**Background**

Plants that press large sheet-metal panels need a robot arm, mounted overhead, that takes a formed panel out of one die and lays it straight into the next. The floor between the presses must stay clear for changing dies. The customers are press shops with their own maintenance crews. We expect to build 40 a year.

**Goals**

- Carry 100 kg, tooling and panels together.
- Move 12 panels a minute between dies 5 m apart, centre to centre.
- Reach at least 2 m to the wrist from the arm's own upright axis.
- Come with tooling for steel or aluminium panels up to 3.5 m long and 30 kg.
- Tilt a panel 60° either way about its long direction, with its middle shifting no more than 0.4 m sideways, and turn it level by 90° either way.
- If the power fails, no axis may drop and no panel may be let go.
- If the machine runs on past its working range at full speed, it must be caught.

**Constraints**

- It hangs from three cross beams of the hall, 2.3 m apart, with undersides 4.8 m above the floor. Each takes four M24 bolts on 200 × 180 mm.
- The fixed structure may be 7 m long. The whole machine may weigh 4.5 t.
- The wrist ends in a flange to ISO 9409-1 with six M10 threads on 160 mm, so that customers can fit heads of their own.
- A separate cabinet holds the motors' inverters on a 560 V DC link, and supplies 24 V and air at 6 bar.
- The hall has oil mist and 5 to 40 °C. Cables and hoses must not hang where a die or panel can catch them.
- This is a premium machine. Uptime comes before price, but tooling costs must suit the small yearly number.

# The design

**Five metres in 2.2 seconds**

Twelve panels a minute leave 5 s for a cycle. I allow 0.3 s at each die, so each way takes 2.2 s, loaded out and empty back.

A fixed arm midway between the dies would need 2.5 m of reach and a half turn each way. That asks for 4π / 2.2² = 2.6 rad/s². Wrist, head and load, about 250 kg at 2.5 m, would alone take 4.1 kNm. A carriage that does the whole 5 m accelerates at 4.1 m/s², and with 1550 kg moving it needs 6.4 kN. Its structure would also grow to 6.99 m, which leaves only 10 mm of the 7 m allowed.

So I share the distance. The carriage runs 2.4 m, and the arm, drawn in to 1.7 m, swings 100° and adds 1.7 × sin 50° = 1.3 m at each end. The carriage then needs 1550 × 2.0 = 3.1 kN. The swivel turns at 1.44 rad/s², and the carriage's acceleration pulls on the arm as well. In mid-swing the 250 kg alone ask 250 × 1.7 × (1.7 × 1.44 + 2.0) = 1.9 kNm of the rated 3.1. Whether the arm's links and the motor's rotor fit into the rest is to be worked out.

**Hanging and stopping 1.5 tonnes**

The beam is two welded hollow girders, 300 × 400 × 10 mm and 5.775 m long, with six cross members and three hangers, each with four packing tubes for its bolts. Two size 45 rails run under it, 800 mm apart. Each rail strip is welded from five lengths, and its seats are milled after welding so that rail and rack lie against true shoulders.

Stretched out, the arm tips the carriage with about 11 kNm. The roller blocks stand 780 by 800 mm apart. With the arm on the diagonal, the worst one carries 3.8 + 11 × 0.71 × (1 / 1.56 + 1 / 1.6) = 14 kN, about an eighth of its 106 kN rating.

A 72 Nm motor, a 7:1 gearbox and a 120 mm pinion give 72 × 7 / 0.06 = 8.4 kN before losses; I rate it at 7.5 kN. At 4 m/s a runaway holds 12.4 kJ, the motor's rotor holds about 1.5 kJ more, and the drive pushing through the 140 mm stroke adds 1.8 kJ. Two shock absorbers of 8 kJ at each end leave 0.3 kJ over that, too little for an estimate. A limit switch trips 100 mm before the pads.

**An arm with little to spare at the shoulder**

The shoulder sits 300 mm out from the swivel. The first arm is 980 mm long and the forearm 1050 mm, so the wrist reaches 2.33 m. Stretched level with 100 kg centred 735 mm beyond the wrist and the head in line with the forearm, I estimate 8.8 kNm at the shoulder. A 42 Nm motor on a 248:1 cycloidal reducer gives 10.4 kNm before losses and 8.8 kNm rated. There is no reserve, and this shapes the rest of the arm.

The three wrist motors weigh 12 kg each. At the wrist they would add about 0.5 kNm to the shoulder, so they stand behind the elbow and drive three shafts, one inside another, through the forearm. The shafts are steel and the forearm is aluminium. Cooled by 15 K, the two differ by 0.16 mm over the 969 mm roll shaft, and 2 mm of float in its socket takes that up.

Elbow housing, forearm, motor case and wrist housing are A356. The first arm is ductile iron, because an aluminium one of the same section would sag 2.4 times as much. Its slimmest section would bear only about 20 MPa from the full shoulder moment, so stiffness decides.

The elbow has the same motor at 192:1 and 4.5 kNm rated, against an estimated 4.0 kNm. Roll and bend have 156:1 and 1.4 kNm each; the bend is asked about 1.3 kNm, before any tilt of the panel. The flange has 101:1 and 0.5 kNm. All reducers bring their own output bearings. Every motor has a spring-applied brake, and the shoulder's holds 70 × 248 = 17 kNm.

**Tilting a long panel inside the die**

The bar that carries the tooling lies 735 mm from the wrist centre, and the cups' lips reach about 380 mm beyond it. If the wrist did the tilting, 60° would shift the panel by 1115 × sin 60° = 970 mm, and the other axes would have to chase it inside the die. An eighth drive in the head turns the bar itself by ±90°, which leaves a shift of 380 × sin 60° = 330 mm. The head screws to the ISO flange and comes off as a unit.

Magnets can't lift aluminium, so the tooling has six 80 mm vacuum cups, ribbed inside for oily sheet. At 0.6 bar each holds 300 N, 1.8 kN in all. A 30 kg panel lifted with half a g asks 440 N. The outer cups are about 2.9 m apart. The vacuum valves are open without current, so a panel stays on when the power fails, as long as the air lasts.

**Cables through a turning column**

An energy chain in a trough beside the beam feeds the carriage. Loops outside a swivel that turns ±180° would sweep the dies, so the swivel's reducer is hollow. Two trunks of 44 and 26 mm pass down an 84 mm pipe and take the turn as twist. The swivel's motor therefore stands beside the axis on a 68:20 gear pair. At the elbow, steel tubes lead the conduits through the one sector that the first arm never enters.

**Making forty a year**

Forty sets don't pay for metal dies. The big hollow links are sand cast and only their seats are milled. Plates are laser- or flame-cut, tubes are sawn, short shafts and sleeves are turned. The covers are 4 mm ABS, vacuum-formed over simple tools, which asks for draft and round corners. Motors, reducers, rails, chain and couplers are bought.

Where a pilot and a dowel locate the same casting, the dowel sits in a slot that points at the pilot. Two round holes would fix one distance twice.

**Putting it together**

The beam comes first, then rails, carriage and drive. The arm is built on its own: base, swivel, column, first arm, elbow, wrist. It is lifted under the carriage and held by eight M20 screws. Head, covers and tooling follow. Shoulder and elbow motors plug into jaw couplings, so one can be changed without opening a reducer. The arm must be propped first, because the brake leaves with the motor. Both joints need a lock that carries the arm and covers the motor's screws until it is in. That is missed so far: its pin and the seats for it are to be worked out. Before a wrist motor comes out, the head must be propped too.

**Check against the brief**

- 100 kg payload: by my estimate the shoulder just holds it, centred on the bar, when stretched out, with no reserve; to be tested. Tilted 60° outward, a 30 kg panel lies 0.33 m further out and asks 0.1 kNm more. That is missed at the shoulder and leaves the bend nothing to spare, so the head must become lighter. The weight of the joint stops and the elbow's lock is still to be counted, and as much must be saved elsewhere in the arm.
- 12 panels a minute over 5 m: the travel fits, as 3.1 kN of 7.5 leave room for its rotor and the arm's swing. The swivel isn't shown to fit until links and rotor are counted; the full cycle is to be tested. At 15 a minute over 5.6 m, travel and swivel, with their motors' rotors counted, would each alone reach 95 % of their ratings. Together they load each other, so the ceiling lies lower and must be worked out. Long swings with the arm stretched out must be slower.
- Reach of 2 m: met, 2.33 m.
- 3.5 m panels of 30 kg: straight lift met, 4.1 times the load. The hold on an oily panel that is tilted or swung fast is to be tested. At a friction of 0.1 smooth cups would hold 0.1 × (1810 − 147) = 166 N of the 255 N that pull sideways at 60°, so the cups are ribbed. They need a friction of at least 255 / 1663 = 0.15, and more in a fast swing. The panel overhangs the outer cups by 0.3 m at each end, and its flutter is to be tested.
- Tilt of 60° and level turn of 90°: met by the axes, ±90° and ±180°, with a shift of 0.33 m. The joint stops must leave the bar 60° and the flange 90 + 50 = 140° either way, because the flange also undoes the arm's swing. Whether the hose to the head follows the whole turn is to be tested.
- Power failure: no axis drops, met by the brakes; the shoulder's, the tightest, holds 17 kNm against 8.8. Missed for the panel, which stays on only while the air lasts, and for how long is to be tested. An air receiver with a check valve must feed the ejectors until the panel is taken down; its size is to be worked out.
- Runaway: missed along the beam. The absorbers should just catch the carriage, with an estimated 15.7 kJ against 16 kJ, which is to be tested, but the arm may not survive it. What a stop at nearly 6 g on average does to the arm's reducers is to be tested too. With the arm stretched out sideways, the 11 kNm that it weighs on the carriage would become 11 × 57 / 9.81 = 64 kNm at the swivel, some 20 times its rated 3.1 kNm, so absorbers of longer stroke and more capacity must be worked out, at the cost of some travel. The 0.14 + 0.42 = 0.56 m of stroke that the 7 m allow would still leave 16 kNm, and whether the swivel's reducer stands that must be checked. Missed too for the arm's joints, which have no hard stops and are limited only by the controller. Each needs a buffered stop sized for full speed, which may cost some range.
- Flange: met, with six M10 threads on 160 mm, a 100 mm pilot and a 10 mm dowel.
- Hanging points: met. The travel motor passes under the hall's beams, and its top stands 206 mm above my hanger plates, so four tubes of 56 × 14 mm, 235 mm long, are welded on each plate and leave the motor 29 mm. The M24 bolts run through them and clamp 255 mm besides the hall's own flange. A runaway's stop pulls with 1550 × 57 = 88 kN, or 7.4 kN a tube, which bends it to 54 MPa. A bolt tightened to 180 kN presses it with 97 MPa, so its ends stay shut. Whether the hall's beams bear the 88 kN must be asked of the buyer.
- Length of 7 m: met with the absorbers drawn, 6.16 m over them. The longer ones may stand out by 0.42 m more at each end.
- Mass of 4.5 t: estimated at 4.1 t, of which 2.6 t is fixed, to be weighed. The locks, stops and longer absorbers aren't in that yet, and must fit into the 0.4 t left.
- Supply: met for the 560 V motors and the 24 V brakes, valves and switches. The air units have no pressure specified yet, and must be ordered for 6 bar.
- Oil mist and 5 to 40 °C: bearings are sealed or wiped; to be tested.
- Cables clear of dies: to be tested, above all the conduits at the elbow's far end of travel, where I expect only about 12 mm to the first arm.
- Uptime: not shown; the life of the reducers, belts and twisting trunks is to be calculated and tested.
- Cost: not costed.

One casting needs watching. The first arm's elbow hub is thick and may hold a void, so I will have the first one cut open.

To the buyer: the model that follows doesn't yet have the joint locks, air receiver, longer absorbers, joint stops and lighter head. All five hold up its release.

design.py (build123d, millimetres) builds the pieces and their assembly, and ends with product, the parts list, where each made piece names the folder of its shop programs. Part 1 of 7:

FILE: design.py
"""Overhead press transfer robot: a travel axis, an inverted six-axis arm and a driven crossbar head."""

import math
from collections import defaultdict, namedtuple
from functools import cache

from build123d import *


# ---------------------------------------------------------------- axes and pose
RAIL_Z = 2982  # underside of the rails above the lowest cup; the hall's floor lies 1.1 m further down
SHOULDER_OUT, SHOULDER_DOWN = 300, 700  # from the middle of the base's mounting face
LINK_L = 980  # shoulder to elbow
ELBOW_DROP = 50  # elbow axis under the forearm's axis
FOREARM_L = 1050  # elbow to wrist centre
FLANGE_X = 240  # wrist centre to tool flange
BAR_X = 735  # wrist centre to crossbar axis
LINK_Y = 150  # inner face of the first arm beside the arm's middle plane
SWIVEL_ANGLE, LINK_ANGLE, FOREARM_RISE, BEND_ANGLE, FLANGE_ANGLE = 22, 116, 28, 76, -1

# ---------------------------------------------------------------- shop sizes
STOCK = 3  # left on cast faces that are machined
DRAFT = 1.5
LEAD = 1  # lead-in chamfer of pilots and seats
PILOT_PLAY = 0.04  # comes off a spigot's diameter
MILLED_PLAY = 0.12  # of a pilot bore that is too large for the boring head
DOWEL_PLAY, DOWEL_FLOAT = 0.02, 1  # of a dowel in its slot: across it, and each way along it
BELT_PLAY = 3  # of a belt motor's pilot, and of its M6 screws in the flange's holes: the motor is shifted to set the tension
RUN = 0.05  # running gap inside bought units
CLAMP_HOLE = 8  # holds iron castings and steel plates on the table
TIGHT = 0.02  # of a bearing's outer ring in its seat
BEARING_TIGHT = 0.01  # k6 seat of an inner ring
NEEDLE_TIGHT = 0.05  # a drawn cup is so much over size until it is pressed in
BOND = 0.03  # play of a bearing or gear that is bonded with retaining compound
JOURNAL, NEEDLE_PLAY = 0.01, 0.02  # an h6 journal is so much under size, and the circle of its needles so much over
VENT = 8  # lets the air out of welded hollows
G_QUARTER = 13.16  # ISO 228 G1/4
PITCH = {3: 0.5, 4: 0.7, 5: 0.8, 6: 1, 8: 1.25, 10: 1.5, 12: 1.75, G_QUARTER: 1.337, 16: 2, 18: 1, 20: 2.5}
TAP_DRILL = {3: 2.5, 4: 3.3, 5: 4.2, 6: 5, 8: 6.8, 10: 8.5, 12: 10.2, G_QUARTER: 11.8, 16: 14, 18: 17, 20: 17.5}
CLEAR = {3: 3.4, 4: 4.5, 5: 5.5, 6: 6.6, 8: 9, 10: 11, 12: 13.5, 16: 17.5, 20: 22}
CAP_HEAD = {3: (5.5, 2.5), 4: (7, 3), 5: (8.5, 4), 6: (10, 5), 8: (13, 6), 10: (16, 8), 12: (18, 10), 16: (24, 14), 20: (30, 17)}  # ISO 4762: head, key
BUTTON_HEAD = {4: (7.6, 2.2, 2.5), 5: (9.5, 2.75, 3), 6: (10.5, 3.3, 4)}  # ISO 7380: head, height, key
COUNTERBORE = {4: 8, 6: 11, 8: 15, 10: 18, 12: 20, 16: 26, 20: 36}
SET_SCREW_L = 8  # ISO 4026 M6
OIL_PLUG_L = 10  # DIN 906 R1/4
MOTOR_WASHER, END_WASHER = (14, 6.4, 2), (50, 11, 4)  # outside, bore, thickness
FOREARM_WASHER = (30, 17, 3)  # ISO 7089 M16, 300 HV: spreads a screw's preload on the aluminium flange
SCREW_WASHERS = {6: ("Motor washer", MOTOR_WASHER), 16: ("Forearm washer", FOREARM_WASHER)}

Key = namedtuple("Key", "w h length sunk")  # DIN 6885 A; sunk: depth in the shaft
KEY_4, KEY_4_LONG, KEY_5, KEY_5_LONG, KEY_6 = Key(4, 4, 12, 2.5), Key(4, 4, 22, 2.5), Key(5, 5, 12, 3), Key(5, 5, 20, 3), Key(6, 6, 16, 3.5)
KEY_8, KEY_10, KEY_12 = Key(8, 7, 25, 4), Key(10, 8, 32, 5), Key(12, 8, 32, 5)

Motor = namedtuple("Motor", "square flange pilot pcd m shaft shaft_l length key")
MAIN_MOTOR = Motor(180, 16, 130, 200, 12, 32, 58, 295, KEY_10)
TRAVEL_MOTOR = MAIN_MOTOR._replace(length=430)
WRIST_MOTOR = Motor(126, 12, 110, 130, 8, 24, 50, 235, KEY_8)
MOTOR_PILOT_L = 3.5
STATOR_END, BRAKE_END = 0.66, 0.88  # shares of a motor's length
END_COVER, END_RIB_XS = (0.34, 0.32), (0.24, 0.31)  # the raised, ribbed lid over the encoder's lead, in shares of a motor's width: its reach and breadth, and its ribs

# z = 0 is the case's mounting face; sink: its spigot behind that; reach: the output face before it
Reducer = namedtuple("Reducer", "od spigot sink flange body length reach carrier pilot core case_pcd case_m case_n out_pcd out_m out_n dowel")
SWIVEL_RV = Reducer(440, 370, 15, 40, 378, 85, 95, 350, 224, 130, 408, 12, 16, 290, 16, 12, 12)
SHOULDER_RV = Reducer(440, 370, 60, 40, 378, 90, 100, 320, 140, 44, 408, 12, 16, 220, 16, 12, 12)
ELBOW_RV = Reducer(330, 275, 22, 40, 278, 90, 100, 255, 140, 44, 303, 10, 16, 220, 16, 12, 12)
WRIST_RV = Reducer(204, 160, 10, 86, 204, 86, 90, 152, 80, 64, 180, 8, 12, 126, 10, 8, 8)
HAND_RV = Reducer(170, 142, 10, 50, 170, 50, 54, 136, 70, 58, 156, 6, 12, 118, 8, 8, 8)
RV_PILOT_L = 5
ZERO_MARK = (2, 1)  # width and depth of the notches on case and carrier, by which an axis is mastered
SHOULDER_MARK = -90  # place of the notch on the shoulder's carrier: it meets the case's with the first arm plumb
SWIVEL_RATIO, SHOULDER_RATIO, ELBOW_RATIO, WRIST_RATIO, FLANGE_RATIO, TILT_RATIO, TRAVEL_RATIO = 55, 248, 192, 156, 101, 89, 7

Jaws = namedtuple("Jaws", "d hub_l gap play")  # backlash-free plug-in coupling, which takes up the offset and the growth of its two shafts
ARM_COUPLING, HAND_COUPLING = Jaws(65, 35, 20, 2.5), Jaws(40, 25, 16, 2)  # sizes 28 and 19
HUB_SLIT, HUB_SCREW = 1.5, (13.5, 6)  # of the hand shaft's clamping hub; its M6 screw's distance from the axis, and its head's from the slit

Gear = namedtuple("Gear", "module teeth width bore key tight hub", defaults=((0, 0),))  # tight: the interference, for which the gear is warmed to 150 degrees and set with retaining compound; hub: diameter and length
TRAVEL_PINION = Gear(4, 30, 40, 40, KEY_12, 0.02)
SWIVEL_WHEEL = Gear(3, 68, 24, SWIVEL_RV.core, Key(12, 8, 22, 5), 0.08)
SWIVEL_PINION = Gear(3, 20, 24, MAIN_MOTOR.shaft, KEY_10, -BOND, (48, 30.5))  # slides on cold, with oil-proof retaining compound: the motor's bearings take no press force
BACKLASH = 0.2
Mitre = namedtuple("Mitre", "module teeth face front back hub collar bore key")  # front, back: from the apex; the collar bears on a shoulder or an inner ring
BEND_MITRE = Mitre(2.5, 30, 12, 30, 54, 46, 40, 30, KEY_6)
HAND_MITRE = Mitre(2, 20, 8, 14, 28, 26, 21, 14, KEY_5)
HAND_DRIVE_GEAR = HAND_MITRE._replace(bore=12, key=KEY_4)

BELT_PITCH, BELT_BACK, BELT_LAND, BELT_TOOTH = 5, 1.1, 0.6, 2  # HTD 5M
BELT_W, PULLEY_RIM = 25, 2.5
Pulley = namedtuple("Pulley", "teeth bore key hub_d hub_l flanged", defaults=(0, 0, True))
MOTOR_PULLEY = Pulley(48, WRIST_MOTOR.shaft, KEY_8)
ROLL_PULLEY = Pulley(48, 50, KEY_8, 58, 10)
BEND_PULLEY = Pulley(48, 30, KEY_6)
TILT_PULLEY = Pulley(60, HAND_RV.core, KEY_6._replace(length=25))
HAND_PULLEY = Pulley(30, 14, KEY_5_LONG, 19, 5, False)  # its belt slides on from the end, and the tension roller's flanges guide it
PULLEYS = {"Motor": MOTOR_PULLEY, "Roll": ROLL_PULLEY, "Bend": BEND_PULLEY, "Tilt": TILT_PULLEY, "Hand": HAND_PULLEY}

Bearing = namedtuple("Bearing", "bore od width")
ROLL_BEARING, BEND_BEARING, IDLER_BEARING, BAR_BEARING = Bearing(50, 80, 16), Bearing(30, 55, 13), Bearing(15, 32, 9), Bearing(40, 68, 15)
BEND_NEEDLE, HAND_NEEDLE, HAND_BEARING = Bearing(30, 37, 16), Bearing(14, 20, 16), Bearing(12, 24, 6)
WRIST_SEAL, IDLER_SEAL, SWIVEL_SEAL, HAND_SEAL = Bearing(30, 47, 7), Bearing(15, 26, 7), Bearing(90, 110, 12), Bearing(14, 21, 3)  # DIN 3760 A, and a needle bearing's seal
Gland = namedtuple("Gland", "cord depth width")  # ISO 3601 groove of an O-ring, which is squeezed by a fifth and fills three quarters of it
SPIGOT_GLAND, FACE_GLAND, SWIVEL_O_RING = Gland(2, 1.6, 2.7), Gland(3, 2.3, 4), 140
LOCKING_SET = Bearing(40, 65, 45)

# ---------------------------------------------------------------- beam
BEAM_X0, RAIL_PITCH, RAIL_SCREWS = -3470, 105, 55
BEAM_L = RAIL_PITCH * RAIL_SCREWS
RAIL_Y, RAIL_W, RAIL_H, RAIL_SINK = 400, 45, 38, 14
STRIP_W, STRIP_T, STRIP_Y, SEAT_DEPTH = 150, 25, 425, 5  # the seats are milled so deep into the welded strips, which leaves a shoulder for rail and rack
STRIP_LENGTHS = 5  # each strip is butt-welded from lengths that the router can mill
STRIP_L = BEAM_L // STRIP_LENGTHS
STRIP_Z = RAIL_Z + RAIL_H
GIRDER_W, GIRDER_H, GIRDER_WALL, GIRDER_R, GIRDER_Y = 300, 400, 10, 20, 300
GIRDER_Z = STRIP_Z + STRIP_T
BEAM_TOP = GIRDER_Z + GIRDER_H
CROSS_X0, CROSS_PITCH, CROSS_N = -3260, 1050, 6
CROSS_L = 2 * GIRDER_Y - GIRDER_W
TIE_D, TIE_WALL, TIE_UP = 120, 5, 95
TIE_L = CROSS_PITCH - GIRDER_H
HANGER = (300, 860, 20)  # hangs the beam from the hall's steelwork
HANGER_XS, HANGER_BOLTS, HANGER_HOLE = (-2900, -600, 1700), (200, 180), 26
PACKING = (56, 28, 235)  # outside, bore, length: round each of the hall's bolts, so that the travel motor passes under the hall's beams
END_T, END_INSET, END_BOLTS = 20, 6, ((190, -155), (280, -155), (235, 80))
STOP_W, STOP_T, STOP_DOWN, STOP_UP, STOP_R, STOP_CORNER = 630, 40, 225, 320, 30, 50
BUFFER_Y, BUFFER_Z, BUFFER_D, BUFFER_L, BUFFER_STUD = 190, RAIL_Z - 62, 100, 60, 45
BUFFER_BAR_W, BUFFER_BAR_T = 70, 20
ABSORBER_FLANGE, ABSORBER_BOLTS, PLUNGER_D, PLUNGER_L, ABSORBER_STROKE = (160, 16), 125, 70, 160, 140
ABSORBER_BODY = (90, 170)  # behind its flange
RACK_TEETH, RACK_SIDE, RACK_SCREW_Y = 380, 39, -474
RACK_PIN_X = 5 * RAIL_PITCH  # along each length of strip, which gives each butted length of the rack a pin
RACK_Y = -496  # pitch line
RACK_STEP = math.pi * TRAVEL_PINION.module
RACK_L = RACK_TEETH * RACK_STEP
PINION_X, PINION_Y = -100, RACK_Y - TRAVEL_PINION.module * TRAVEL_PINION.teeth / 2
RACK_X0 = PINION_X - 232 * RACK_STEP  # the pinion stays in mesh to the end of the absorbers' stroke

TROUGH_Z, TROUGH_Y, TROUGH_W, TROUGH_L = RAIL_Z - 140, -815, 330, 4300
TROUGH_ANGLE = (150, 100, 6)
TROUGH_SCREW_Y = 90
FRAME_XS, FRAME_TUBE, FRAME_WALL, FRAME_TOP, FRAME_FOOT_Y, FRAME_ARM_T = (-3400, -1520, 560), 60, 3, RAIL_Z + 770, -360, 14
FRAME_Y = TROUGH_Y - TROUGH_W / 2  # inner face of the posts
FRAME_POST_L = FRAME_TOP - TROUGH_Z + FRAME_ARM_T
FRAME_BAR_L = FRAME_FOOT_Y + FRAME_TUBE / 2 - FRAME_Y
FRAME_FOOT_L = FRAME_TOP - FRAME_TUBE - BEAM_TOP
FRAME_ARM_W, FRAME_ARM_L = 50, TROUGH_W + 10
FRAME_GUSSET, FRAME_GUSSET_TOE, FRAME_GUSSET_T = 85, 10, 8
CHAIN_W, CHAIN_H, CHAIN_PITCH, CHAIN_SIDE, CHAIN_BAR = 290, 70, 90, 12, (22, 8)
CHAIN_LINKS = (11, 9, 21)  # lower run, bow, upper run
CHAIN_R = CHAIN_PITCH / 2 / math.sin(math.pi / 2 / CHAIN_LINKS[1])
CHAIN_BOW_X, CHAIN_Z = -1590, TROUGH_Z + TROUGH_ANGLE[2] + CHAIN_H / 2
CHAIN_FIXED_X, CHAIN_MOVING_X = (CHAIN_BOW_X + (n - 0.5) * CHAIN_PITCH for n in CHAIN_LINKS[::2])
CHAIN_END_T, CHAIN_FLOAT = 14, 1
CHAIN_TOP = CHAIN_Z + 2 * CHAIN_R + CHAIN_H / 2 + CHAIN_FLOAT + CHAIN_END_T  # of its driver
CHAIN_SCREW_Y = 110
TERMINAL_X, TERMINAL_BOX = -250, (2 * CHAIN_SCREW_Y + 20, 160, 90)

# ---------------------------------------------------------------- carriage
BLOCK = (140, 86, 50)
BLOCK_XS, BLOCK_Z, BLOCK_BOLTS = (-440, 340), RAIL_Z - 22, 60
DECK_X, DECK_Y, DECK_Z, DECK_T, DECK_R = (-520, 410), (-635, 450), RAIL_Z - 50, 30, 12
DECK_TOP = DECK_Z + DECK_T
DECK_WINDOW, DECK_SLOT, DECK_SLOT_Y, DECK_SLOT_XS = (560, 440), (120, 40), -585, (-280, 80)
DECK_EYE, DECK_EYES = (40, 20), ((170, -560), (-122, -556), (-365, -555), (-485, -480))  # small slots
DECK_NOTCH = (318, -558)  # the corner beyond this point is cut away, and the trunks come down there
RIB_T, RIB_Y, RIB_Z, RIB_EYE, RIB_EYE_R, RIB_EYE_D = 20, (-490, 445), (-30, 26), (-60, 26), 52, 40
RIB_BLEND, RIB_NOTCH, RIB_NOTCH_YS = 40, (36, 22), (-325, 280)
RISER_T, RISER_PLATE, RISER_R = 58, 60, 10
RISER = [(-340, 245), (340, 245), (340, 310), (255, 402), (-255, 402), (-340, 310)]
BASE_Z = DECK_Z - RISER_T
DRIVE_BLOCK, DRIVE_BACK, DRIVE_LEGS, DRIVE_ROOF, DRIVE_ROOM = (220, 150, 110), -79, 50, 22, 136
DRIVE_BOLTS, DRIVE_DOWELS, DRIVE_SEAT = ((-90, -55), (90, -55), (-90, 20), (90, 20)), ((-90, -18), (90, -18)), 1  # the dowels are reamed in once the mesh is set
GEARBOX = Motor(140, 16, 100, 165, 10, TRAVEL_PINION.bore, 92, 170, KEY_12)
PINION_Z, DRIVE_Z = RAIL_Z - 5, DECK_TOP - DRIVE_SEAT
OIL_WAY_Z = PINION_Z + TRAVEL_PINION.width / 2 - DRIVE_Z
TOW_T, TOW_W, TOW_Y, TOW_FOOT = 8, 120, -628, 90  # tows the energy chain
TOW_BOLTS = ((CHAIN_MOVING_X - 35, TOW_Y + 60), (CHAIN_MOVING_X + 35, TOW_Y + 60))
TRUNK_XS, TRUNK_Y, TRUNK_TURNS = (384, 351, 330), -595, ((450, 3290), (410, 3280), (378, 3260))  # power, feedback and air: where they are clamped; x of their turn out of the chain, and z of their turn down
TRUNK_CLAMP_H, TRUNK_CLAMP_UPS, TRUNK_SCREW_XS, TRUNK_CLAMP_END, TRUNK_SQUEEZE = 30, (110, 220), (312, 414), 10, 0.4
TRUNK_CLAMP_T = TRUNK_Y - TOW_Y - TOW_T  # of each half
DUCT, DUCT_X, DUCT_Y, DUCT_WALL, DUCT_BOLT_YS, DUCT_TIE_YS = (60, 100), 376, (-485, 430), 3, (-300, 0, 300), (-440, -260, 210, 380)
DUCT_EDGE_WALL = 2
LUBRICATOR_AT, LUBRICATOR, DISTRIBUTOR_AT, DISTRIBUTOR = (-270, -490), (150, 70, 75), (40, -480), (90, 36, 28)
BUFFER_REACH = PLUNGER_L + BUFFER_BAR_T + BUFFER_L
TRAVEL_RANGE = (BEAM_X0 - END_T + BUFFER_REACH - DECK_X[0] + RIB_T, BEAM_X0 + BEAM_L + END_T - BUFFER_REACH - DECK_X[1] - RIB_T)
LIMIT_D, LIMIT_Y, LIMIT_GAP, LIMIT_PLUG, LIMIT_RUN = 18, -477, 4, 45, 100  # a limit switch runs off the rack's end so far before the buffers
LIMIT_XS = (round(RACK_X0 - TRAVEL_RANGE[0] - LIMIT_RUN), round(RACK_X0 + RACK_L - TRAVEL_RANGE[1] + LIMIT_RUN))

# ---------------------------------------------------------------- base: z = 0 is its mounting face
BASE_H, BASE_RIM_R, BASE_RIM_T, BASE_R, BASE_WALL, BASE_FLOOR, BASE_SEAT_D = 205, 354, 32, (342, 332), 13, 28, 452
FOOT = [(190, 250), (250, 190), (338, 255), (338, 312), (255, 398), (195, 398)]
FOOT_T, FOOT_BOLTS, FOOT_DOWEL = 42, ((300, 288), (230, 360)), (268, 326)
BAY_X, BAY_Y = (120, 341), (-170, 235)
BASE_WINDOW, BASE_WINDOW_Z, BASE_WINDOW_ANGLES = (116, 76), -122, (-45, 135, -135)
BASE_RIB_ANGLES, BASE_RIB_T, BASE_LUG, BASE_LUG_ANGLE = (75, 105, 165, 195, 255), 16, (64, 96, 150), -80
PANEL_AT, PANEL_T = (279, 32), 4  # the panel's x runs toward the swivel's axis; it widens round the reducer, for the connectors
PANEL = [(-50, -190), (50, -190), (50, 36), (125, 145), (125, 190), (-50, 190)]
PANEL_WINDOW = [(-34, -170), (34, -170), (34, 33), (109, 142), (109, 179), (-34, 179)]
PANEL_SPOTS = [(-43, -180), (43, -180), (-43, 0), (43, 0), (-43, 180), (117, 150), (117, 180)]
Plug = namedtuple("Plug", "size at cutout screws flange body hood_h gland")  # heavy-duty connector; gland: its thread, width across flats and length
PLUGS = {
    "Connector": Plug("24B", (-9, 102), (36, 112), (32, 130), 144, 120, 76, (50, 55, 42)),
    "Feedback connector": Plug("10B", (53, 134), (36, 60), (32, 83), 93, 73, 72, (32, 36, 30)),
}
PLUG_W, PLUG_H, PLUG_FLANGE_T, INSERT_L, GLAND_UP, GLAND_BOSS = 43, 28, 5, 14, 40, 4
BULKHEAD_AT, BULKHEAD_D, BULKHEAD_MOUTH = (92, 162), 18, (32, 24)  # the air's elbow; its mouth lies so far along and off the panel
PLUG_LOCKS, PLUG_EAR = [(-29, 0), (29, 0)], 8
BRAKE_BOARD, BRAKE_BOARD_Y, BOARD_SCREWS, BRAKE_SOCKET, BOARD_T, STANDOFF_L = (62, 190), -68, (52, 90), (0, 84), 1.6, 15
BUTTON_PITCH, BUTTONS, BUTTON_X, BUTTON_HOLE = 20, 8, -18, 14

# ---------------------------------------------------------------- column: z = 0 is the shoulder's height
COLUMN_TOP = SHOULDER_DOWN - BASE_H - SWIVEL_RV.reach
SLAB_R, SLAB_T, SLAB_TAIL, SLAB_SWING = 185, 70, (232, 104), 236  # the tail's corners are rounded to this radius, and pass inside the base's connectors
SWIVEL_MOTOR_X = -SWIVEL_WHEEL.module * (SWIVEL_WHEEL.teeth + SWIVEL_PINION.teeth) / 2
GEAR_ROOM_DEPTH, PINION_ROOM_D, SWIVEL_GEAR_DOWN = 37, 74, 8
BARREL_R, COLUMN_WALL = (200, 222), 14  # at the motor and at the reducer
NECK = [(125, -60), (430, 120), (235, 345), (120, 372), (58, 372), (58, 190)]
SHOULDER_MOTOR_Y, MOTOR_SEAT_D, MOTOR_WALL, REDUCER_WALL = -165, 262, 24, 34
REDUCER_Y = LINK_Y - SHOULDER_RV.reach
COLUMN_CLAMPS, SLAB_CLAMPS = ((105, 290), (215, 265), (140, 195)), ((0, -165), (0, 165))
BARREL_CLAMPS, NECK_Y = ((SHOULDER_OUT - 105, -105), (SHOULDER_OUT + 105, -105), (SHOULDER_OUT + 148, 0), (SHOULDER_OUT - 148, 0)), (-125, 44)
PIPE_D, PIPE_WALL, PIPE_L, PIPE_TIGHT, PIPE_BUSH = SWIVEL_SEAL.bore, 3, 210, 0.09, (2, 20)  # the bush's wall and length
PIPE_SEAT = (85, 22)  # bored in the pipe's mouth for its bush
# The column's top is laid on the swivel's carrier with flange sealant, above the oil; the pipe is pressed in with retaining compound
OIL_PORTS, OIL_WAY = ((SLAB_R, 120, 15), (SLAB_TAIL[0], 180, 58)), 8  # fill, and drain at the foot of the pinion's room: radius, angle, and depth under the column's top
# The trunks are gripped in the base and under the column's slab, and twist over the 0.9 m between: 200 degrees a metre
GRIP_YS, GRIP_RIM, BOW_Z = (-19, 29), 9, 85
BASE_GRIPS, COLUMN_GRIPS = [(PANEL_AT[0] - plug.at[0], PANEL_AT[1] + plug.at[1]) for plug in PLUGS.values()], [(0, y) for y in GRIP_YS]
BASE_GRIP_SCREWS, COLUMN_GRIP_SCREWS = ((228, 60), (150, 190)), ((10, -75), (10, 75))

# ---------------------------------------------------------------- first arm
HUB_R, HUB_WALL, HUB_FLOOR, HUB_W, LINK_PARTING, LINK_WALL, LINK_CORNER = 166, 23, 26, 180, 240, 11, 48
LINK_ROWS = [(150, 163, 318), (152, 163, 318), (134, 168, 312), (126, 168, 312), (140, 163, 318)]  # half width, inner and outer face, evenly from shoulder to elbow
LINK_CAP_D, LINK_CAP_T, LINK_CAP_PCD, LINK_CAP_N, LINK_CAP_HOLE = 324, 4, 307, 6, 90
TRUNK_ZS, EARTH_X, LUG_T, WASHER_T = (-16, 22), -85, 1, 0.7  # where the two trunks pass the caps, and the first arm's earth screw
LINK_CLAMPS = ((250, 0), (490, 0), (730, 0))

# ---------------------------------------------------------------- elbow housing and forearm: x runs along the forearm's axis from the elbow
ELBOW_MOTOR_Y, ELBOW_R, ELBOW_FLANGE_R, ELBOW_WALL, ELBOW_WEB_Y, SHAFT_WAY = -150, 152, 166, 12, (-115, 47), 58
ELBOW_BACK, ELBOW_FRONT, ELBOW_BACK_T, ELBOW_FRONT_T = -185, 215, 17, 37
ELBOW_CLAMPS = ((-135, 105), (135, 75))
ELBOW_WEB = [(-180, -146), (200, -108), (200, 108), (-180, 146)]
# Two steel tubes lead the elbow's conduits across the slab that the first arm sweeps, in the one sector that it never enters
GUIDE_SPOTS, GUIDE_L, GUIDE_WALL, GUIDE_BUSH_L = ((240, -184), (216, -141)), 194, 2, 20
CONDUIT_SCREWS, CONDUIT_T, CONDUIT_RIM, BUSH_WALL = ((197, -30), (197, -65)), 6, 4, 3
FOREARM_SQUARE, FOREARM_FLANGE_T, FOREARM_BOLTS, FOREARM_SPIGOT, SPIGOT_L = 232, 25, 196, 150, 6
FOREARM_END, FOREARM_R, FOREARM_WALL, FOREARM_NOSE_T = 764, (115, 105), 8, 28
FOREARM_ROOT_WALL = 12  # the wall thickens from the nose to the flange, so that it freezes toward the risers
FOREARM_HOLE_XS, FOREARM_HOLE_ANGLE = (688, 712), -117  # two spare threads for a dress pack, shut by set screws
BAND_SEAT_D, BAND_SEAT_L, BAND_LUG = 206, 29, (36, 135)
CLAMP_T, RING_WALL, EAR, SLIT, CLAMP_PLAY = 20, 11, (20, 26), 5, 0.05  # of every slit clamp
HOSE_POST_D, HOSE_POST_L, HOSE_LEAN, HOSE_D, HOSE_HOLDER = 24, 105, 30, 54, (92, 84)
POST_COLLAR, POST_PIN_Z = (40, 16), 70
MOTOR_PITCH = 135  # of the three wrist motors
ROLL_BELT_X, BEND_BELT_X, ACCESS_HOLE = -210, -243, 10
ROLL_MOTOR_X, BEND_MOTOR_X, FLANGE_MOTOR_X, CASE_PLATE = -243, -276, -353, 15
CASE_W, CASE_H, CASE_WALL, CASE_FLANGE, CASE_BOLTS = 140, 404, 10, (196, 300, 16), (166, 260)
ROLL_SHAFT_X, BEND_SHAFT_X, ROLL_SHAFT_L, ROLL_SOCKET = -225, -258, 969, 30
ROLL_FLOAT = 2  # the roll shaft is located by its rear bearing, and its end stands off the floor of the reducer's socket
HAND_SHAFT_X = FLANGE_MOTOR_X + WRIST_MOTOR.shaft_l + HAND_COUPLING.gap
ROLL_SHAFT_ID, BEND_SHAFT_ID = 36.8, 19.6  # of the tubes as sold
BEND_SHAFT_L, HAND_SHAFT_L = FOREARM_L - BEND_MITRE.front - BEND_SHAFT_X, FOREARM_L - HAND_MITRE.front - HAND_SHAFT_X
# The inner needle bearings go in through relieved ways, and lift the whirling speeds to 7900 rpm (bend shaft, top speed 4400) and 4800 rpm (hand shaft, 3700)
BEND_NEEDLE_ZS, HAND_NEEDLE_IN, RELIEF = (0, 500), 260, 0.5
HAND_NEEDLE_ZS = (HAND_NEEDLE_IN, BEND_SHAFT_L - HAND_NEEDLE.width - HAND_NEEDLE_IN)
HAND_FLOAT, LEAD_CONE, CONE_DEPTH = 2, 2, 0.4  # the hand shaft's shoulder stands off its rear bearing; the cones that lead a shaft into its needles

# ---------------------------------------------------------------- wrist: the origin is its centre
WRIST_BACK = FOREARM_END + WRIST_RV.reach - FOREARM_L
NECK_R, NOSE_R, NOSE_ROOM_R, NECK_BORE, WRIST_FLANGE_T = 52, 58, 46, 60, 30
NOSE_BLEND, NECK_BLEND = 14, 10  # of the nose into the bend reducer's disc, and of the neck into both
BEND_BEARING_X, BEND_SEAT_L, BEND_SHOULDER = -100, 35, 48
BEND_SEAT_X = BEND_BEARING_X + BEND_BEARING.width - BEND_SEAT_L
WRIST_SPACER_X, WRIST_SPACER_T, WRIST_SPACER_PCD, WRIST_SPACER_BORE, WRIST_SPACER_GROOVE_X, WRIST_SEAL_X = -180, 6, 70, 43, -115, -110  # its flange's seat and thickness
CIRCLIP, CIRCLIP_GROOVE = (36, 1.5), (28.6, 1.6)  # DIN 471 30 x 1.5
SEAT_FLOOR = (0.9, 0.8)  # in the bend shaft's ends: the land under the outer ring, and the drill's cone inside it
BEARING_SHIM, GEAR_SHIM, GEAR_SLEEVE_D = (55, 45, 0.5), (18, 12, BEND_MITRE.front - HAND_MITRE.back), 36  # DIN 988, chosen at assembly
NOSE_PLUG_Y, HAND_PLUG = 20, (121, -8, 41)  # fill and drain of the wrist's two gear rooms
BEND_SEAT_Y, BEND_DISC_T, NOSE_Y = -68, 22, 62
CHEEK_Y = BEND_SEAT_Y - WRIST_RV.reach
CHEEK_R, CHEEK_T, CHEEK_RIM_T, CHEEK_FOOT, CHEEK_FOOT_Y, CHEEK_SLOPE = 106, 28, 19, (74, 146, 95), -87, 21
CRESCENT_R, CRESCENT_CORNER, CHEEK_BLEND, HORN_BLEND, HORN_Y = 107, 16, 14, 40, -57  # the foot wraps round the bend reducer, and the horns under it stay beside the wrist's neck
# Two rows of M12 keep the foot shut to 3300 Nm; the roll's peak torque gives it 2350 Nm
CHEEK_ROW, CHEEK_ARC = (130, (22, 76)), (122, (29, 42))  # x and distances from the middle; radius and angles
CHEEK_DOWELS, CHEEK_SEAT_Y = [(128, -46), (128, 46)], -149
WRIST_CAP_D, WRIST_CAP_H, WRIST_CAP_PCD, WRIST_CAP_N = 204, 14, 180, 4
CROSS_SHAFT_X, HAND_SEAT_X, HAND_R, HAND_DISC_T, HAND_BODY_R, HAND_BODY_Y, FOOT_WEB = 100, 160, 88, 22, 32, (-38, 54), 70
CARTRIDGE_D, CARTRIDGE_FLANGE, CARTRIDGE_T, CARTRIDGE_PCD = 48, 74, 6, 62
CARTRIDGE_BORE, CARTRIDGE_GROOVE_Y, IDLER_SEAL_Y, SEAL_LAND = 28, 53, 45, (22, 3)  # the seal's back stands on a land of this bore and width
GUARD_R, GUARD_Y, GUARD_WALL, GUARD_FOOT, GUARD_FOOT_H = 32, (75, 108), 2.5, (130, 50), 16
ROLLER_AT, ROLLER_D, ROLLER_FLANGE, ROLLER_SHIFT = (60, 30.3), 40, (45, 1.5), 3  # presses on the hand belt's back
TENSION_ARM_T, TENSION_ARM_W, TENSION_SCREWS = 8, 20, ((84, 52), (111, 52))
ISO_FLANGE_D, ISO_PCD, ISO_PILOT, ISO_DOWEL = 200, 160, 100, 10  # ISO 9409-1-160-6-M10

# ---------------------------------------------------------------- head: x from the wrist centre, z along the crossbar
ADAPTER_T, ADAPTER_BOLTS = 22, (112, 48)
FRAME_X0 = FLANGE_X + ADAPTER_T
HEAD_HALF, HEAD_W, HEAD_R, HEAD_FLOOR, HEAD_WALL, HEAD_END_T = 43, 136, 88, 16, 12, 32
TILT_CENTRES, TILT_BELT_Z = 264.8, 9
BAR_D, BAR_END_D, BAR_HALF, BAR_END_L, BAR_COLLAR = 40, 36, 290, 44, (48, 13)
BAR_TAPER, BAR_DRAW = 1 / 10, 2  # an M16 screw draws each coupler on its taper, which then holds 1200 Nm
SLEEVE_D, SLEEVE_L, SLEEVE_FLANGE_T, SLEEVE_SPIGOT, SLEEVE_PCD, SLEEVE_BORE = 86, 185, 14, 134, 154, 62
BAR_NUT = (58, 11)  # KMK 8, M40x1.5
BAR_HUB = (96, 14, 90)  # hub, flange thickness, length
LID_T, LID_X, LID_PITCH, LID_SCREW_X0, LID_SCREWS = 8, (FRAME_X0 + 2, 646), 42, 302, 9  # closes the frame's channel to a box
WEDGE_T, WEDGE, WEDGE_SCREWS = 4, [(166, -90), (500, -45), (825, -45), (825, 45), (500, 45), (166, 90)], ((400, 33), (400, -33), (620, 33), (620, -33))
HEAD_NOSE_X, HEAD_NOSE_W, HEAD_NOSE_H, STAY_X = 841, 60, 30, 325
ANCHOR_X, ANCHOR_W, ANCHOR_FOOT, ANCHOR_SCREW_XS = FRAME_X0 + 2, 92, (56, 55), (300, 322)  # holds the end of the hose against its retractor
VALVE_BOARD, VALVE_BOARD_X, VALVE_BOARD_SCREWS, VALVE_SOCKET_X = (100, 62), 360, (90, 52), 40
VALVE_X, VALVE = 540, (144, 110, 60)

# ---------------------------------------------------------------- tooling: z along the crossbar, x toward the cups
COUPLER, COUPLER_Z, SHANK_L = 76, (248, 330, 400), 70
COUPLER_PORTS = [(y, z) for z in (272, 258) for y in (-7, 7)]  # release, supply, blow-off and signals
CARRIER, CARRIER_WALL, CARRIER_R, CARRIER_L = 90, 5, 8, 390
CRUSH_BLOCK, CRUSH_BLOCK_Z = (CARRIER - 2 * CARRIER_WALL - 0.3, 70, 50), 707  # carries the outer screws' preload across the carrier
BRACKET_ZS, BRACKET_BOLT_Y, BRACKET_FOOT = (430, 710), 22, (76, 35)
TUBE_D, TUBE_WALL, TUBE_X, TUBE_Y, TUBE_Z, TUBE_L = 40, 3, 135, 120, 405, 1050
ROD_D, ROD_X, ROD_Z, ROD_L, TUBE_TIE_Z = 25, 175, 228, 520, 940
END_PLUG_HEAD, END_PLUG_L, END_PLUG_GRIP = 4, 12, 0.1
CLAMP_SIDE, CLAMP_BOSS, STALK_D, STALK_FLAT, STALK_END = 44, 30, 22, 14, 15
FRICTION_SHIM = (20, 0.2)  # trebles the grip of a stalk's pivot
# side of the tube, clamp's place, stalk's length and angle from the bar, cup's angle from x
STALKS = [(-1, 1262, 290, 35, -35), (-1, 1045, 90, 22, -23), (1, 1005, 195, 120, 36)]
HOLDER, HOLDER_L, HOLDER_PIVOT = 28, 62, 16
CUP_D, CUP_H = 80, 46
EJECTOR, EJECTOR_Z, MANIFOLD, MANIFOLD_Z = (62, 56, 170), 540, (26, 70, 70), 732

SKIN = 4
Shell = namedtuple("Shell", "rim drafts height corner crown facets", defaults=(None, ()))  # crown: x, y and radius of a domed top
COLUMN_RIM_Y, ELBOW_RIM_Y = -220, -200
COLUMN_SHELL = Shell([(-432, -140), (14, -240), (445, -284), (634, 142), (-482, 174)], (8, 8, 25, 3, 4), 300, 30, (150, 560, 2600))
MOTOR_WINDOW, MOTOR_WINDOW_CORNER = (204, 212), 45
ROOF_SHELL = Shell([(-450, -392), (-110, -440), (250, -452), (492, -420), (545, -180), (545, 200), (-470, 200)], (9, 9, 9, 14, 14, 9, 9), 112, 20)
ROOF_EDGE_Y, ROOF_GAP, ROOF_SEAM = 124, (-275, 440, -178), 0.5
ROOF_CLIPS, CLIP, CLIP_T = ((0, 45), (2, 130), (2, 170)), (30, 34, 40), 3  # wall and place along it; width, foot, upright
REAR_SHELL = Shell([(-478, -230), (90, -230), (90, 212), (-440, 110)], (4, 4, 7, 4), 330, 30)
REAR_RIM_Y, REAR_EDGES = -206, (10, 165)
ELBOW_SHELL = Shell([(-634, -262), (270, -242), (364, 56), (302, 314), (-618, 316)], (13, 25, 27, 12, 4), 260, 32, (-100, 40, 4000))
SEAM_Z, SEAM_W, SEAM_FORK, LINER_Z, LINER_T = 50, 20, (-400, -560, 92, -22), (-55, 125), 3  # the seam forks between two values of x, to these heights
BACK_SHELL = Shell([(-630, -312), (300, -310), (358, -56), (278, 232), (-630, 268)], (10, 4, 2, 5, 2), 336, 20)
BACK_RIM_Y, BACK_NOTCH, BACK_NOTCH_DEPTH, FOREARM_GAP, HOSE_EXIT = -197, ((-150, 250), (140, 290)), 98, 5, (-100, 225)
BACK_SEAM, REDUCER_WAY, GUIDE_WAY = 1, 300, ((100, 276), (-30, 290), 44)  # the halves part round the elbow reducer, and the lower one is slotted for the guide tubes
RETRACTOR_X, RETRACTOR_D, RETRACTOR_FEET, RETRACTOR_FOOT = (-300, 280), 76, (-150, 200), 80  # takes up the hose's slack
HEAD_SHELL = Shell([(152, -128), (852, -128), (852, 128), (152, 128)], (2, 9, 2, 2), 400, 22, None, (((205, 330), (640, 290)), ((150, 252), (205, 330)), ((640, 290), (818, 204))))
HEAD_SEAM, HEAD_FORK, HEAD_NECK_D, HEAD_HOSE_Z, HEAD_NOTCH = 7, (490, 70), 210, 190, (640, 795, 218, 28)
HEAD_SCREW_Z, END_CLIP = 50, (60, 24)
PLATE_T, SPACER_D, SPACER_L, SPACER_BOLTS, POST_D, POST_L = 4, 20, 45, (214, 90), 20, 330  # cover plates
CLINCH_NUT, COVER_SLEEVE, COVER_HOLE = (11, 4, 8.7, 0.9), (9, 16, 1), 11  # M6 nut: body, height, shank, depth; sleeve: shank, flange, thickness; the hole lets a shell swell
TAB_W, TAB_L, TAB_HOLE = 60, 70, 48
PLATE_INSET, PLATE_WINDOW = 22, ((-89, 89), (-92, 124))  # the window is longer toward the motor's sockets
PLATE_RIB, LONG_RIB_L, CROSS_RIB_X, RIB_ROWS = (6, 50), 740, 122, (-104, 136)  # a welded frame round the window carries each plate's overhang
COLUMN_RIB_X, ELBOW_RIB_X = -300, -560
COLUMN_TABS, ELBOW_TABS = ((3, (-380, 150)), (3, (60, 150)), (3, (500, 130)), (4, (-440, -40))), ((3, (-450, 300)), (3, (150, 300)), (4, (-620, -170)))  # wall, and a point near it
BACK_TABS, BACK_TAB_HOLES = ((-285, -250), (35, -240)), (90, 175)
COLUMN_POSTS, ELBOW_POSTS = ((-380, 100), (-350, -30), (-70, -95)), ((-520, 190), (265, 160))

# ---------------------------------------------------------------- cables, hoses and tubes: outside diameters
CHAIN_DS, SWIVEL_TRUNK_DS, LINK_TRUNK_DS, CONDUIT_DS = (36, 22), (44, 26), (36, 22), (42, 32)  # power, and feedback; the trunks are thinner once the column's motors have their leads
TRAVEL_LEAD_D, MAIN_LEAD_D, WRIST_LEAD_D, ENCODER_D, SIGNAL_D, AIR_D, AIR_MAIN_D, OIL_D, EARTH_D = 19, 16, 11, 6, 8, 8, 12, 4, 5
BEND_DIAMETERS = 3.2


# ================================================================ features that many pieces share
Pad = namedtuple("Pad", "name plane size stock hollow spigot", defaults=(STOCK + 1, 0, 0))  # a machined face; size: a diameter, or length and width
Bore = namedtuple("Bore", "name plane d depth cored", defaults=(0,))
Pocket = namedtuple("Pocket", "name plane sketch depth")
Keyway = namedtuple("Keyway", "name plane key")
Groove = namedtuple("Groove", "name plane inner outer depth")  # a ring between two diameters
Holes = namedtuple("Holes", "name plane spots d depth kind", defaults=("drilled",))  # drilled, sunk, tapped, tapped through or reamed
Tab = namedtuple("Tab", "start end angle length holes", defaults=((),))  # bent from the edge start-end, which has the plate on its left
Sheet = namedtuple("Sheet", "t outline tabs cutouts holes", defaults=((), (), ()))
Casting = namedtuple("Casting", "body room")  # as it leaves the sand; the room runs on outside the body as its core prints
WAYS = {"+X": (1, 0, 0), "-X": (-1, 0, 0), "+Y": (0, 1, 0), "-Y": (0, -1, 0), "+Z": (0, 0, 1), "-Z": (0, 0, -1)}
UP, DOWN = (Align.CENTER, Align.CENTER, Align.MIN), (Align.CENTER, Align.CENTER, Align.MAX)
PAD_CORNER = 10


def facing(way, x=0, y=0, z=0):
    """The plane through a point whose normal points out of the metal."""
    return Plane((x, y, z), x_dir=(0, 1, 0) if "X" in way else (1, 0, 0), z_dir=WAYS[way])


def flipped(plane):
    return Plane(plane.origin, x_dir=plane.x_dir, z_dir=-plane.z_dir)


def moved(plane, u=0, v=0, w=0):
    return Plane(plane.from_local_coords((u, v, w)), x_dir=plane.x_dir, z_dir=plane.z_dir)


def turned_by(angle, shape):
    return shape.rotate(Axis.Z, angle)


def polar(r, angle):
    return r * math.cos(math.radians(angle)), r * math.sin(math.radians(angle))


def ring(pcd, n, half_step=True):
    return [polar(pcd / 2, (k + half_step / 2) * 360 / n) for k in range(n)]


def grid(a, b):
    return [(u * a / 2, v * b / 2) for u in (-1, 1) for v in (-1, 1)]


def quarters(spots):
    return [(u * x, v * y) for u in (-1, 1) for v in (-1, 1) for x, y in spots]


def clear(name, plane, spots, m, depth):
    return Holes(name, plane, spots, CLEAR[m], depth)


def tapped(name, plane, spots, m, depth, through=False):
    return Holes(name, plane, spots, m, depth, "tapped through" if through else "tapped")


def sunk(name, plane, spots, m, depth):
    """Flat seats for the heads of screws."""
    return Holes(name, plane, spots, COUNTERBORE[m], depth, "sunk")


def reamed(name, plane, spots, d, depth):
    return Holes(name, plane, spots, d, depth, "reamed")


def dowel_slot(name, plane, spot, d, depth, toward=(0, 0)):
    """Points toward the pilot or the second dowel that locates the piece; the dowel in the slot only clocks it."""
    with BuildSketch() as sketch:
        with Locations(spot):
            SlotCenterToCenter(2 * DOWEL_FLOAT, d + DOWEL_PLAY, rotation=math.degrees(math.atan2(spot[1] - toward[1], spot[0] - toward[0])))
    return Pocket(name, plane, sketch.sketch, depth)


def pilot(name, plane, d, depth, cored=0):
    """The bore that centres a spigot of this size."""
    return Bore(name, plane, d + MILLED_PLAY * (d > 100), depth, cored)


def spigot_groove(d, z):
    """For the O-ring of a spigot along z that enters a bore of this size."""
    return Groove("groove for the O-ring", level(z + SPIGOT_GLAND.width / 2), d - 2 * SPIGOT_GLAND.depth, d, SPIGOT_GLAND.width)


def level(z):
    return Plane.XY.offset(z)


def lead_of(bore):
    return LEAD if bore.d > 30 else LEAD / 2


def outline(corners, radius=0):
    """A polygon; a third number rounds that corner, and a radius all of them."""
    with BuildSketch() as sketch:
        Polygon(*(corner[:2] for corner in corners), align=None)
        if radius:
            fillet(sketch.vertices(), radius)
        for x, y, r in (corner for corner in corners if len(corner) == 3):
            fillet(sketch.vertices().sort_by_distance((x, y, 0))[0], r)
    return sketch.sketch


def turned(profile, plane=Plane.XY):
    """A solid of revolution about the plane's normal, from (radius, height) corners."""
    with BuildPart() as solid:
        with BuildSketch(Plane(plane.origin, x_dir=plane.x_dir, z_dir=-plane.y_dir)):
            add(outline(profile))
        revolve(axis=Axis(plane.origin, plane.z_dir))
    return solid.part


def rod(d, z0, z1, plane=Plane.XY):
    return Solid.make_cylinder(d / 2, z1 - z0, plane.offset(z0))


def brick(x, y, z):
    return Solid.make_box(x[1] - x[0], y[1] - y[0], z[1] - z[0], Plane((x[0], y[0], z[0])))


def cutters(cut):
    """What one machined feature takes away."""
    if isinstance(cut, Holes):
        places = [moved(cut.plane, *spot) for spot in cut.spots]
        solids = [rod(cut.d, -cut.depth, 0.5, place) for place in places]
        return solids + [rod(TAP_DRILL[cut.d], -cut.depth - 2 * PITCH[cut.d], 0, place) for place in places if cut.kind == "tapped"]
    if isinstance(cut, Bore):
        r, lead = cut.d / 2, lead_of(cut)
        return [turned([(0, -cut.depth), (r, -cut.depth), (r, -lead), (r + lead, 0), (0, 0)], cut.plane)]
    if isinstance(cut, Groove):
        return [turned(span((cut.inner / 2, cut.outer / 2), (-cut.depth, 0)), cut.plane)]
    if isinstance(cut, Pocket):
        return [prism(cut.sketch, cut.plane, 0, cut.depth)]
    with BuildPart() as solid:
        if isinstance(cut, Keyway):
            with BuildSketch(cut.plane.offset(-cut.key.sunk)):
                SlotOverall(cut.key.length, cut.key.w)
            extrude(amount=cut.key.h)
        else:
            with BuildSketch(cut.plane):
                RectangleRounded(*cut.size, PAD_CORNER) if isinstance(cut.size, tuple) else Circle(cut.size / 2)
                if cut.spigot:
                    Circle(cut.spigot / 2, mode=Mode.SUBTRACT)
            extrude(amount=cut.stock)
    return [solid.part]


def machine(cuts):
    """Takes the listed faces, bores, keyways and holes out of the piece that is being built."""
    if cuts:
        add([solid for cut in cuts for solid in cutters(cut)], mode=Mode.SUBTRACT)


def machined(blank, cuts):
    with BuildPart() as piece:
        add(blank)
        machine(cuts)
    return piece.part


def fettled(casting):
    with BuildPart() as piece:
        add(casting.body)
        if casting.room:
            add(casting.room, mode=Mode.SUBTRACT)
    return piece.part


def merged(sketches, less=()):
    with BuildSketch() as sketch:
        for shape in sketches:
            add(shape)
        for shape in less:
            add(shape, mode=Mode.SUBTRACT)
    return sketch.sketch


def inset(corners, by, radius):
    with BuildSketch() as sketch:
        add(outline(corners))
        offset(amount=-by, kind=Kind.INTERSECTION)
        fillet(sketch.vertices(), radius)
    return sketch.sketch


def span(x, y):
    return [(x[0], y[0]), (x[1], y[0]), (x[1], y[1]), (x[0], y[1])]

def disc(d, at=(0, 0)):
    return Face(Wire.make_circle(d / 2, Plane((*at, 0))))


def oblong(size, radius, at=(0, 0)):
    return outline([(at[0] + u * size[0] / 2, at[1] + v * size[1] / 2) for u, v in ((-1, -1), (1, -1), (1, 1), (-1, 1))], radius)


def keyhole(r, centre, x, half, corner=0):
    """A circle on the x axis, drawn out along its tangents to a straight end."""
    turn = math.atan2(half, x - centre) + math.acos(r / math.hypot(half, x - centre))
    u, v = centre + r * math.cos(turn), r * math.sin(turn)
    with BuildSketch() as sketch:
        with BuildLine():
            Polyline((u, -v), (x, -half), (x, half), (u, v))
            ThreePointArc((u, v), (centre - r, 0), (u, -v))
        make_face()
        if corner:
            fillet(sketch.vertices().group_by(Axis.X)[-1], corner)
    return sketch.sketch


def wrapped(discs):
    """The outline of a band round discs, which are given anticlockwise as diameter and centre."""
    pairs = list(zip(discs, discs[1:] + discs[:1]))
    normals = [math.degrees(math.atan2(b[1] - a[1], b[0] - a[0]) - math.acos((da - db) / 2 / math.dist(a, b))) for (da, a), (db, b) in pairs]
    on = lambda d, at, angle: Vector(at) + Vector(polar(d / 2, angle))
    with BuildSketch() as sketch:
        with BuildLine():
            for (this, following), before, after in zip(pairs, normals[-1:] + normals, normals):
                ThreePointArc(on(*this, before), on(*this, before + (after - before) % 360 / 2), on(*this, after))
                Line(on(*this, after), on(*following, after))
        make_face()
    return sketch.sketch


def prism(sketch, plane, above, below=0, draft=0):
    """The sketch drawn out to both sides of a plane, with draft away from it."""
    with BuildPart() as solid:
        for amount, way in ((above, 1), (below, -1)):
            if amount:
                with BuildSketch(plane):
                    add(sketch)
                extrude(amount=way * amount, taper=draft)
    return solid.part


def box_section(w, h, wall, corner, length, plane=Plane.XY):
    with BuildPart() as section:
        with BuildSketch(plane):
            RectangleRounded(w, h, corner)
            RectangleRounded(w - 2 * wall, h - 2 * wall, corner - wall, mode=Mode.SUBTRACT)
        extrude(amount=length)
    return section.part


def round_tube(d, bore, length):
    with BuildPart() as tube:
        with BuildSketch():
            Circle(d / 2)
            if bore:
                Circle(bore / 2, mode=Mode.SUBTRACT)
        extrude(amount=length)
    return tube.part


def key_top(d, key):
    return d / 2 - key.sunk + key.h


def keyed_bore(d, key, z0, z1):
    """A hub's bore with its keyway toward +x."""
    return [rod(d, z0, z1), brick((0, key_top(d, key) + 0.3), (-key.w / 2, key.w / 2), (z0, z1))]


def key_seat(d, z):
    """The plane of a keyway on a shaft along z."""
    return Plane((d / 2, 0, z), x_dir=(0, 0, 1), z_dir=(1, 0, 0))


def fitted_key(d, key, z):
    with BuildPart() as solid:
        with BuildSketch(key_seat(d, z).offset(-key.sunk)):
            SlotOverall(key.length, key.w - PILOT_PLAY)
        extrude(amount=key.h)
    return solid.part


def bend_radius(t):
    return 1.5 * t


def tab_plane(sheet, tab):
    """On the outside of a tab's bend, at the middle of its root: x along the edge or against it, y along the tab."""
    a, b, r, turn, way = Vector(tab.start), Vector(tab.end), bend_radius(sheet.t), math.radians(abs(tab.angle)), math.copysign(1, tab.angle)
    along, up = (b - a).normalized(), Vector(0, 0, way)
    out = along.cross(Vector(0, 0, 1))
    normal = out * math.sin(turn) - up * math.cos(turn)
    centre = (a + b) / 2 + Vector(0, 0, sheet.t + r if way > 0 else -r)
    return Plane(centre + normal * (r + sheet.t), x_dir=along * way, z_dir=normal)


def tab_holes(sheet, tab):
    return Holes("clinch nuts", tab_plane(sheet, tab), list(tab.holes), CLINCH_NUT[2], sheet.t + 0.5)


def folded(sheet):
    """A plate on z = 0 with its cut-outs, bent tabs and holes."""
    r = bend_radius(sheet.t)
    with BuildPart() as piece:
        with BuildSketch():
            add(sheet.outline)
            for cutout in sheet.cutouts:
                add(cutout, mode=Mode.SUBTRACT)
        extrude(amount=sheet.t)
        for tab in sheet.tabs:
            a, b, outside = Vector(tab.start), Vector(tab.end), tab_plane(sheet, tab)
            root = Face(Wire.make_polygon([a, b, b + Vector(0, 0, sheet.t), a + Vector(0, 0, sheet.t)]))
            revolve(root, Axis(a + Vector(0, 0, sheet.t + r if tab.angle > 0 else -r), -outside.x_dir), abs(tab.angle))
            with BuildSketch(outside):
                Rectangle((b - a).length, tab.length, align=(Align.CENTER, Align.MIN))
            extrude(amount=-sheet.t)
        machine(sheet.holes)
    return piece.part


def tab_under(wall, near, t, up, width=TAB_W, length=TAB_L, holes=((0, TAB_HOLE),)):
    """The tab of a plate t thick that lies against a wall, near a point of the plate."""
    way, r, n = 1 if up else -1, bend_radius(t), wall.z_dir
    out = Vector(n.X, n.Y).normalized()
    centre = Vector(*near, t + r if up else -r)
    centre += out * (((wall.origin - centre).dot(n) - r - t) / out.dot(n))
    middle, half = Vector(centre.X, centre.Y), Vector(-out.Y, out.X) * (width / 2)
    return Tab(tuple(middle - half)[:2], tuple(middle + half)[:2], way * math.degrees(math.acos(-way * n.Z)), length, holes)


def with_roots(plate, tabs, depth=45):
    """A plate's outline with a tongue that runs out to each tab."""
    with BuildSketch() as sketch:
        add(plate)
        for tab in tabs:
            a, b = Vector(tab.start), Vector(tab.end)
            along = (b - a).normalized()
            inward = Vector(-along.Y, along.X) * depth
            Polygon(*(tuple(p)[:2] for p in (a, b, b + inward, a + inward)), align=None)
    return sketch.sketch


def walls_of(shell, inside=0):
    """The planes of a formed shell's walls; their normals point outward."""
    planes = []
    for a, b, draft in zip(shell.rim, shell.rim[1:] + shell.rim[:1], shell.drafts):
        along = (Vector(b) - Vector(a)).normalized()
        out, lean = Vector(along.Y, -along.X), math.radians(draft)
        planes.append(Plane(a, x_dir=along, z_dir=out * math.cos(lean) + Vector(0, 0, math.sin(lean))))
    planes += [Plane((a[0], 0, a[1]), x_dir=(0, 1, 0), z_dir=(a[1] - b[1], 0, b[0] - a[0])) for a, b in shell.facets]
    return [plane.offset(-inside) for plane in planes]


def tub(shell, inside=0, skirt=4):
    """The solid inside a shell's face, so far in; it stands on z = 0 and runs on below it by a skirt."""
    past = 2 * shell.corner
    with BuildPart() as solid:
        add(brick((-900, 1100), (-700, 700), (-past, shell.height - inside + bool(shell.crown))))
        for wall in walls_of(shell, inside):
            split(bisect_by=wall, keep=Keep.BOTTOM)
        if shell.crown:
            x, y, r = shell.crown
            add(Solid.make_sphere(r - inside, Plane((x, y, shell.height - r), x_dir=(0, 0, -1), z_dir=(0, 1, 0))), mode=Mode.INTERSECT)
        fillet([edge for edge in solid.edges() if edge.center().Z > 1 - past], shell.corner - inside)
        split(bisect_by=Plane.XY.offset(-skirt), keep=Keep.TOP)
    return solid.part


def formed(shell, inside=0, t=SKIN):
    with BuildPart() as skin:
        add(tub(shell, inside, 0))
        add(tub(shell, inside + t), mode=Mode.SUBTRACT)
    return skin.part


def seen_from(frame, plane):
    """A plane, in the coordinates of a piece that stands at this place."""
    return Plane(frame.inverse() * plane.location)


def holes_over(nut_holes, frame):
    """A shell's holes over the clinch nuts of a piece that stands at frame."""
    return Holes("sleeves", Plane(frame * nut_holes.plane.location).offset(SKIN), nut_holes.spots, COVER_HOLE, SKIN + 0.5)


# ================================================================ standard parts and bought units
@cache
def make_cap_screw(m, length):
    head, key = CAP_HEAD[m]
    with BuildPart() as screw:
        add(turned([(0, -length), (0.47 * m, -length), (m / 2, 0.03 * m - length), (m / 2, 0), (head / 2, 0), (head / 2, 0.9 * m), (head / 2 - 0.1 * m, m), (0, m)]))
        with BuildSketch(level(m)):
            RegularPolygon(key / 2, 6, major_radius=False)
        extrude(amount=-0.55 * m, mode=Mode.SUBTRACT)
    return screw.part


@cache
def make_button_screw(m, length):
    head, height, key = BUTTON_HEAD[m]
    with BuildPart() as screw:
        add(turned([(0, -length), (m / 2, -length), (m / 2, 0), (head / 2, 0), (head / 2, 0.2 * height), (0.42 * head, 0.65 * height), (0.28 * head, height), (0, height)]))
        with BuildSketch(level(height)):
            RegularPolygon(key / 2, 6, major_radius=False)
        extrude(amount=-0.7 * height, mode=Mode.SUBTRACT)
    return screw.part


def make_set_screw(m, length):
    with BuildPart() as screw:
        Cylinder(m / 2, length, align=DOWN)
        with BuildSketch():
            RegularPolygon(m / 4, 6, major_radius=False)
        extrude(amount=-0.4 * m, mode=Mode.SUBTRACT)
    return screw.part


def set_screw_hole(d, bore, z=0):
    """Through a hub's wall, across from its keyway."""
    return tapped("set screw", facing("-X", -d / 2, 0, z), [(0, 0)], 6, (d - bore) / 2 + 1, True)


def make_clinch_nut():
    body, height, shank, depth = CLINCH_NUT
    return turned([(3, -depth), (shank / 2, -depth), (shank / 2, 0), (body / 2, 0), (body / 2, height), (3, height)])


def make_cover_sleeve():
    """Carries a screw's preload past the shell, whose outer face is z = 0."""
    (shank, flange, t), r = COVER_SLEEVE, CLEAR[6] / 2
    return turned([(r, -SKIN), (shank / 2, -SKIN), (shank / 2, 0), (flange / 2, 0), (flange / 2, t), (r, t)])


def make_washer(sizes):
    return round_tube(*sizes)


def make_circlip():
    """Its lugs are left out"""
    with BuildPart() as clip:
        add(round_tube(CIRCLIP[0], CIRCLIP_GROOVE[0], CIRCLIP[1]))
        Box(CIRCLIP[0], 6, 3 * CIRCLIP[1], align=(Align.MIN, Align.CENTER, Align.CENTER), mode=Mode.SUBTRACT)
    return clip.part


def make_shaft_seal(seal, shaft_d):
    """The lip, which lies on the shaft, and the open side look toward +z."""
    r, b, w = seal.od / 2, shaft_d / 2, seal.width
    lip = min(w / 7, 1)
    wall, heel = 1.5 * lip, b + 3 * lip
    return turned([(b + lip, 0), (r, 0), (r, w), (r - wall, w), (r - wall, wall), (heel, wall), (heel, w - lip), (b + lip, w - lip), (b, w - 2 * lip), (b + lip, w - 3 * lip)])


def make_o_ring(groove, cord=SPIGOT_GLAND.cord):
    """Lies in the middle of its groove."""
    with BuildPart() as seal:
        Torus((groove.inner + groove.outer) / 4, cord / 2)
    return seal.part


def make_oil_plug():
    with BuildPart() as plug:
        Cylinder(G_QUARTER / 2, OIL_PLUG_L, align=DOWN)
        with BuildSketch():
            RegularPolygon(3.5, 6, major_radius=False)
        extrude(amount=-OIL_PLUG_L / 2, mode=Mode.SUBTRACT)
    return plug.part


def make_friction_shim():
    return round_tube(FRICTION_SHIM[0], CLEAR[10], FRICTION_SHIM[1])


def make_earth_lug():
    with BuildPart() as lug:
        add([rod(12, 0, LUG_T), brick((0, 12), (-2.5, 2.5), (0, LUG_T)), rod(6, 9, 19, facing("+X", z=3))])
        Cylinder(CLEAR[6] / 2, 2 * LUG_T, mode=Mode.SUBTRACT)
    return lug.part


def make_toothed_washer():
    """Its teeth are left out"""
    return round_tube(11, 6.4, WASHER_T)


def make_dowel(d, length):
    with BuildPart() as pin:
        Cylinder(d / 2, length, align=UP)
        chamfer(pin.edges().filter_by(GeomType.CIRCLE), 0.05 * d)
    return pin.part


def make_key(key):
    with BuildPart() as bar:
        with BuildSketch():
            SlotOverall(key.length, key.w)
        extrude(amount=key.h)
    return bar.part


STANDOFF_THREAD = tapped("board screw", level(STANDOFF_L), [(0, 0)], 3, 7)


def make_standoff():
    with BuildPart() as standoff:
        with BuildSketch():
            RegularPolygon(2.75, 6, major_radius=False)
        extrude(amount=STANDOFF_L)
        Cylinder(1.5, 6, align=DOWN)
        machine([STANDOFF_THREAD])
    return standoff.part


def race(bearing, gap):
    """The line between a bearing's rings, with the row of balls as a ridge."""
    r, w = (bearing.bore + bearing.od) / 4 + gap, bearing.width
    ridge = (bearing.od - bearing.bore) / 10
    return [(r, 0), (r, 0.25 * w - gap), (r + ridge, 0.4 * w - gap), (r + ridge, 0.6 * w + gap), (r, 0.75 * w + gap), (r, w)]


def make_inner_ring(bearing):
    return turned([(bearing.bore / 2, bearing.width), (bearing.bore / 2, 0), *race(bearing, 0)])


def make_outer_ring(bearing):
    return turned([(bearing.od / 2, bearing.width), (bearing.od / 2, 0), *race(bearing, RUN)])
